**Hand-over after customer visit: aluminium-niobium sputtering target**

The customer coats wafers and tools in magnetron sputter coaters. They need a consumable target that deposits aluminium with some niobium in it, so that the film stays smooth and resists corrosion. They run 3.18 mm thick targets today and change them too often.

**Film**
- Niobium 8 to 12 % by atoms; aluminium and niobium together at least 99.9 %.

**Life**
- At least 4.5 mm of wear depth, with 1 mm still left under the deepest point.

**Fit to the existing cathodes**
- Round seats, 101.8 to 102.6 mm bore, with a flat, water-cooled floor. A graphite foil on the floor evens out 0.15 mm.
- Stainless clamp rings, 95.6 to 99.6 mm bore, with a 0.2 mm break on the lower bore edge. Every ring must fit, hold the target securely and stay free at power.
- The rings clamp 3.18 mm above the foil, with up to 2 kN in all. The customer wants to keep that setting, so that the ring stays low and out of the plasma.
- The ground shield allows a target face up to 6.5 mm above the foil.
- The plasma must strike with the magnets already fitted behind the seat.

**Duty**
- 700 W continuous. The cooled floor takes up to 10 W per cm² of contact.
- The target runs between 20 and 120 °C; the seat stays cold.
- Argon plasma, after pumping down to 0.000001 mbar. Nothing may trap gas, shed particles or invite arcs.

**Commercial**
- 400 a year, in small lots, delivered clean and ready to fit.
- A premium consumable: film purity comes before price, but the customer will compare cost per hour of coating.

**Design reasoning**

## What the cathode fixes

The seat, ring and shield are given, so the target has to fit three sets of tolerances at once.

- **Wear:** 4.5 mm of depth plus 1 mm left means at least 5.5 mm of target metal. The shield caps the face at 6.5 mm.
- **Clamping:** the ring wants its surface at 3.18 mm, well below that face.
- **Heat:** 700 W has to leave through the back.
- **Growth:** from 20 to 120 °C, aluminium with about a tenth of niobium, at roughly 22 millionths per K, grows by 0.22 %. On a 101.6 mm disc that is 0.22 mm, inside a seat that stays cold.
- **Clamp force:** 2 kN, straight down through the edge of the disc into the floor.

## Thick where it wears, thin where it is clamped

| Layout | Wear depth, 1 mm left | Clamp height | Result |
| --- | --- | --- | --- |
| Plain disc, 3.18 mm | 2.18 mm | As set | Too little life |
| Plain disc, 6.35 mm | 5.35 mm | 3.17 mm too high | Ring stands up in the plasma |
| Target bonded to a 3.18 mm backing plate | Under 3.32 mm, even if worn right through | As set | Too little life, and a joint to cool through |
| One-piece disc with a lower rim | 5.35 mm | As set | Chosen |

The disc is 6.35 mm thick, the standard 1/4 inch. Its rim is 3.18 mm thick, the standard 1/8 inch, so the ring clamps it exactly as it clamps today's targets. The step between them is 3.17 mm high.

The thickness may run from 6.25 to 6.35 mm, never over. With an even ±0.1 mm, a 6.45 mm disc bowed upward by 0.1 mm would stand at 6.55 mm, past what the shield allows.

## A diameter that stays free when hot

A disc of the nominal 101.6 mm would grow to 101.82 mm and bind in the 101.8 mm seat. I take 0.05 mm off. At 101.55 mm it grows to 101.77 mm. With a turning tolerance of ±0.025 mm, the largest disc reaches 101.798 mm and is only just free.

Going smaller would cost clamping width under the largest ring, so I stop there.

## A step that passes every ring

The raised face is 95.3 mm across. The smallest ring, 95.6 mm, passes it with 0.3 mm of play on diameter. Hot, the face measures 95.51 mm and clears even a cold ring by 0.09 mm. A 95.5 mm face would grow to 95.71 mm and bind in that ring, for only 0.4 % more area.

The rim is 3.13 mm wide. Between the root radius and the edge break, its flat land runs from 95.7 to 101.15 mm diameter, which is 2.73 mm a side.

- **Root radius 0.2 mm.** A sharp inside corner is where a crack would start. A larger radius would reach past the edge break of the smallest ring and could hold the ring off the land.
- **Edge breaks 0.2 mm x 45°** on the face edge and on both edges of the rim, because sharp edges draw arcs.

Under the largest ring, contact starts at 100.0 mm diameter, outside the ring's own edge break. The bearing area is π/4 × (101.15² − 100.0²) = 182 mm², so 2 kN gives a mean of 11 MPa with the disc centred. Soft aluminium yields at about 30 MPa. The rim lies on the floor directly under the ring, so the load is compression and not bending.

## Getting the heat out through a plain back

The flat of the back is 101.15 mm across, or 80.4 cm². At 700 W that is 8.7 W/cm². I rate the target at 730 W, or 9.1 W/cm².

With a cautious conductivity of 145 W/m·K, the drop through the disc is 90,000 × 0.00635 / 145 = 4 K. That small difference domes the disc by 22×10⁻⁶ × 4 × 50.8² / (2 × 6.35) = 0.02 mm. I hold the back flat, and parallel to the land, within 0.1 mm. The sum of 0.12 mm stays within what the foil evens out.

The back has no holes, grooves or bond. Current enters through the same bare metal.

## Niobium that will not melt into aluminium

I choose 10 % niobium by atoms, the middle of the range. By weight that is 10 × 92.9 / (10 × 92.9 + 90 × 27.0) = 27.7 %.

| Way to the metal | Verdict |
| --- | --- |
| Melt and cast | Niobium melts near 2,480 °C, about where aluminium boils. Brittle compounds form and settle unevenly |
| Niobium plugs set in an aluminium disc | Seams trap gas, and the film changes as the plugs wear |
| Blended powders, hot isostatically pressed | Even mix, dense, no seams. Chosen |

The billet is ordered at 99.95 % purity, at least 3.27 g/cm³ (98 % of full density), with niobium grains of 6 to 45 µm. Each lot comes with its analysis, because this metal becomes the film.

## One piece, turned from a slice

| Piece | Material | Process |
| --- | --- | --- |
| Target, 1 off | Al90Nb10 billet; machining grade aluminium 1350 | Saw, anneal, turn from both sides, clean |

The billet specification decides what metal is bought. Aluminium 1350 is named only to class the metal for machining, since aluminium makes up 89 % of the volume. Cutting speeds for the niobium grains still need a trial.

At 400 a year a shaped pressing tool does not pay. One size of plain round billet, about 105 mm across, serves every disc.

1. **Saw** slices about 9 mm thick. This leaves 1.3 mm a face for the saw's wander.
2. **Anneal** before turning, so that stress left in the slice does not warp the finished disc.
3. **Turn the back and outer edge** in one holding, so that the two seat faces are true to each other.
4. **Turn the face, step and land** with the outer edge in bored soft jaws and the back on their shoulder. The rim leaves 2.78 mm of straight edge to grip. A tool with a 0.2 mm nose leaves the root radius. The face is turned right to the centre, with no pip and no centre hole.
5. **Clean**, dry and bag under vacuum. There is no plating, anodising or polishing paste, since any of these would end up in the film.

All faces are turned to Ra 1.6 µm or finer. At full density the finished disc weighs 48.3 cm³ × 3.33 g/cm³ = 161 g.

## Bought parts and fitting

Only the billet and the shipping bag are bought in. Foil, ring, screws and shield belong to the coater.

To fit the target, lay the foil in the seat and set the disc on it, centred. Pass the ring over the raised face onto the rim. Put three equal spacers, evenly spread, between the raised face and the ring's bore: the fitter's own feeler gauges, wiped clean and stacked as thick as will slide in. Tighten the screws crosswise and take all three spacers out. Then fit the shield and test for shorts before pumping down.

## Check against the brief

| Target | Verdict |
| --- | --- |
| Niobium 8 to 12 % | Met in the billet, 10 %; film to be tested, also for smoothness and corrosion |
| Purity 99.9 % | Met, 99.95 % ordered |
| Wear depth 4.5 mm | Met, 5.25 mm on the thinnest disc (6.25 mm) |
| Face up to 6.5 mm | Met; on the thickest disc, with bow, doming and growth, the face reaches 6.35 + 0.1 + 0.02 + 0.01 = 6.48 mm |
| Clamp height 3.18 mm | Met as drawn, with a 3.18 mm rim; its tolerance is still to be set |
| Free in all seats, hot | To be tested: 0.03 mm left at nominal size, but only 0.002 mm on the largest disc, which would bind if the metal grows 1 % more than reckoned. Measure the billet's growth before release, and turn the disc smaller if it is higher |
| All rings pass | Met cold, 0.3 mm play on the smallest |
| Rings stay free at power | Met, 95.6 − 95.53 = 0.07 mm left on the smallest with the face 0.025 mm over size, even if the ring stays cold |
| All rings hold securely | Open: with the disc centred by the spacers, 17 MPa on the land under the largest ring, against a yield of about 30 MPa. The customer must agree to that fitting step, and creep at 120 °C is to be worked out |
| 10 W/cm² | Met on average, 8.7 at 700 W; the peak under the plasma ring is to be tested. At 1.15 times the mean it reaches the limit, so the spread of heat must be calculated first |
| Foil takes up 0.15 mm | Met, 0.12 mm |
| 120 °C limit | To be tested; it depends on foil contact |
| Plasma strikes with existing magnets | To be tested |
| Vacuum, particles, arcs | No machined pockets or joints, but up to 2 % of pores in the billet; outgassing, particles and arcing to be tested |
| Cost per hour | Not costed; needs the price of a disc and its hours of coating |

**Weak spots**

- **Largest ring.** It bears on 0.58 mm a side when the disc is centred. In a 102.6 mm seat the disc can sit 0.53 mm off centre, which leaves 0.05 mm on one side. There the clamp load of 2,000 / (π × 100) = 6.4 N/mm would press at 127 MPa, and the land would yield. The spacers prevent this, but only if the fitter uses them. Centred to 0.2 mm, the disc keeps 0.58 − 0.2 = 0.38 mm of land, at 6.4 / 0.38 = 17 MPa.
- **Magnets.** Both metals are non-magnetic, but the new face sits 3.17 mm further from the magnets than today's, so the field there is weaker. If the plasma will not strike, the disc can be thinned to 5.6 mm and still give 4.5 mm of wear.
- **Waste.** A 105 × 9 mm slice holds 78 cm³, so 38 % of it becomes chips.

design.py (build123d, millimetres) builds the pieces and their assembly, and ends with product, the parts list, where each made piece names the folder of its shop programs. Its other words: bodies: what moves as one, the first standing still; order: each copy with the way it comes from, and how far; part_of: the larger machine; yearly: how many are made in a year; spec: the ratings, loads, sizes and flows of such a product.

FILE: design.py
from build123d import *


NOMINAL_D = 101.6  # standard target 101.6; its gun seat is 0.2 to 1 larger
HOT_PLAY = 0.05  # lets the disc grow 0.22 at full power in the tightest seat
TARGET_D = NOMINAL_D - HOT_PLAY
THICKNESS = 6.35  # standard 1/4 inch, +0/-0.1 to stay under the ground shield's limit, with a plain flat back
FACE_D = 95.3  # raised sputtering face, left as fine turned; standard clamp rings of 95.6 to 99.6 bore pass it, even cold over a hot disc
RIM_H = 3.18  # the ring clamps the rim as it would a standard 1/8 inch target
ROOT_R = 0.2  # keeps the rim from cracking, and lies within the ring's edge break
EDGE_BREAK = 0.2  # sharp edges would arc

# The billet as it is ordered: its metal becomes the film, so each lot comes with its analysis
NB_AT_PERCENT = 10  # 27.7% by weight, the rest aluminium
BILLET = {
    "alloy": f"Al{100 - NB_AT_PERCENT}Nb{NB_AT_PERCENT} by atoms",
    "least_purity_percent": 99.95,  # aluminium and niobium together
    "least_g_per_cm3": 3.27,  # 98% of full density
    "niobium_grains_um": [6, 45],
    "pressing": "blended powder, canned, degassed, hot isostatically pressed at 480 C and 180 MPa for 4 h, peeled",
}
MATERIAL = "aluminium 1350"


def make_target():
    """A stepped disc about Z, its cooled back on z = 0."""
    with BuildPart() as target:
        with BuildSketch(Plane.XZ) as section:
            Rectangle(TARGET_D / 2, RIM_H, align=Align.MIN)
            Rectangle(FACE_D / 2, THICKNESS, align=Align.MIN)
            _, step_corners, rim_corners = section.vertices().group_by(Axis.X)
            root, face_corner = step_corners.sort_by(Axis.Y)
            chamfer([face_corner, *rim_corners], EDGE_BREAK)
            fillet(root, ROOT_R)
        revolve(axis=Axis.Z)
    return target.part


if __name__ == "__main__":
    assembly = Compound(children=[
        Location((0, 0, 0)) * make_target(),  # Target-1
    ])

product = {
    "name": "Aluminium-niobium sputtering target",
    "yearly": 400,
    "part_of": "magnetron sputter coater",  # whose cathode clamps, cools and powers it
    "pieces": {"Target": {"folder": "target", "material": MATERIAL, "billet": BILLET,
                          "finish": "#b3aa94 bare turned aluminium"}},
    "bodies": {"target": ["Target-1"]},
    "order": [{"put": ["Target-1"]}],
    "spec": {
        "size": [TARGET_D, TARGET_D, THICKNESS],
        "mates": [["Target-1", f"target {NOMINAL_D}"]],
        "vacuum": ["Target-1"],
        "mbar": 1e-6,  # base pressure, before argon is let in
        "wetted": ["Target-1"],
        "meets": ["Ar plasma"],
        "range_c": [20, 120],
        "watts": 730,  # 9 W/cm2 of the disc, on a water-cooled cathode
    },
}
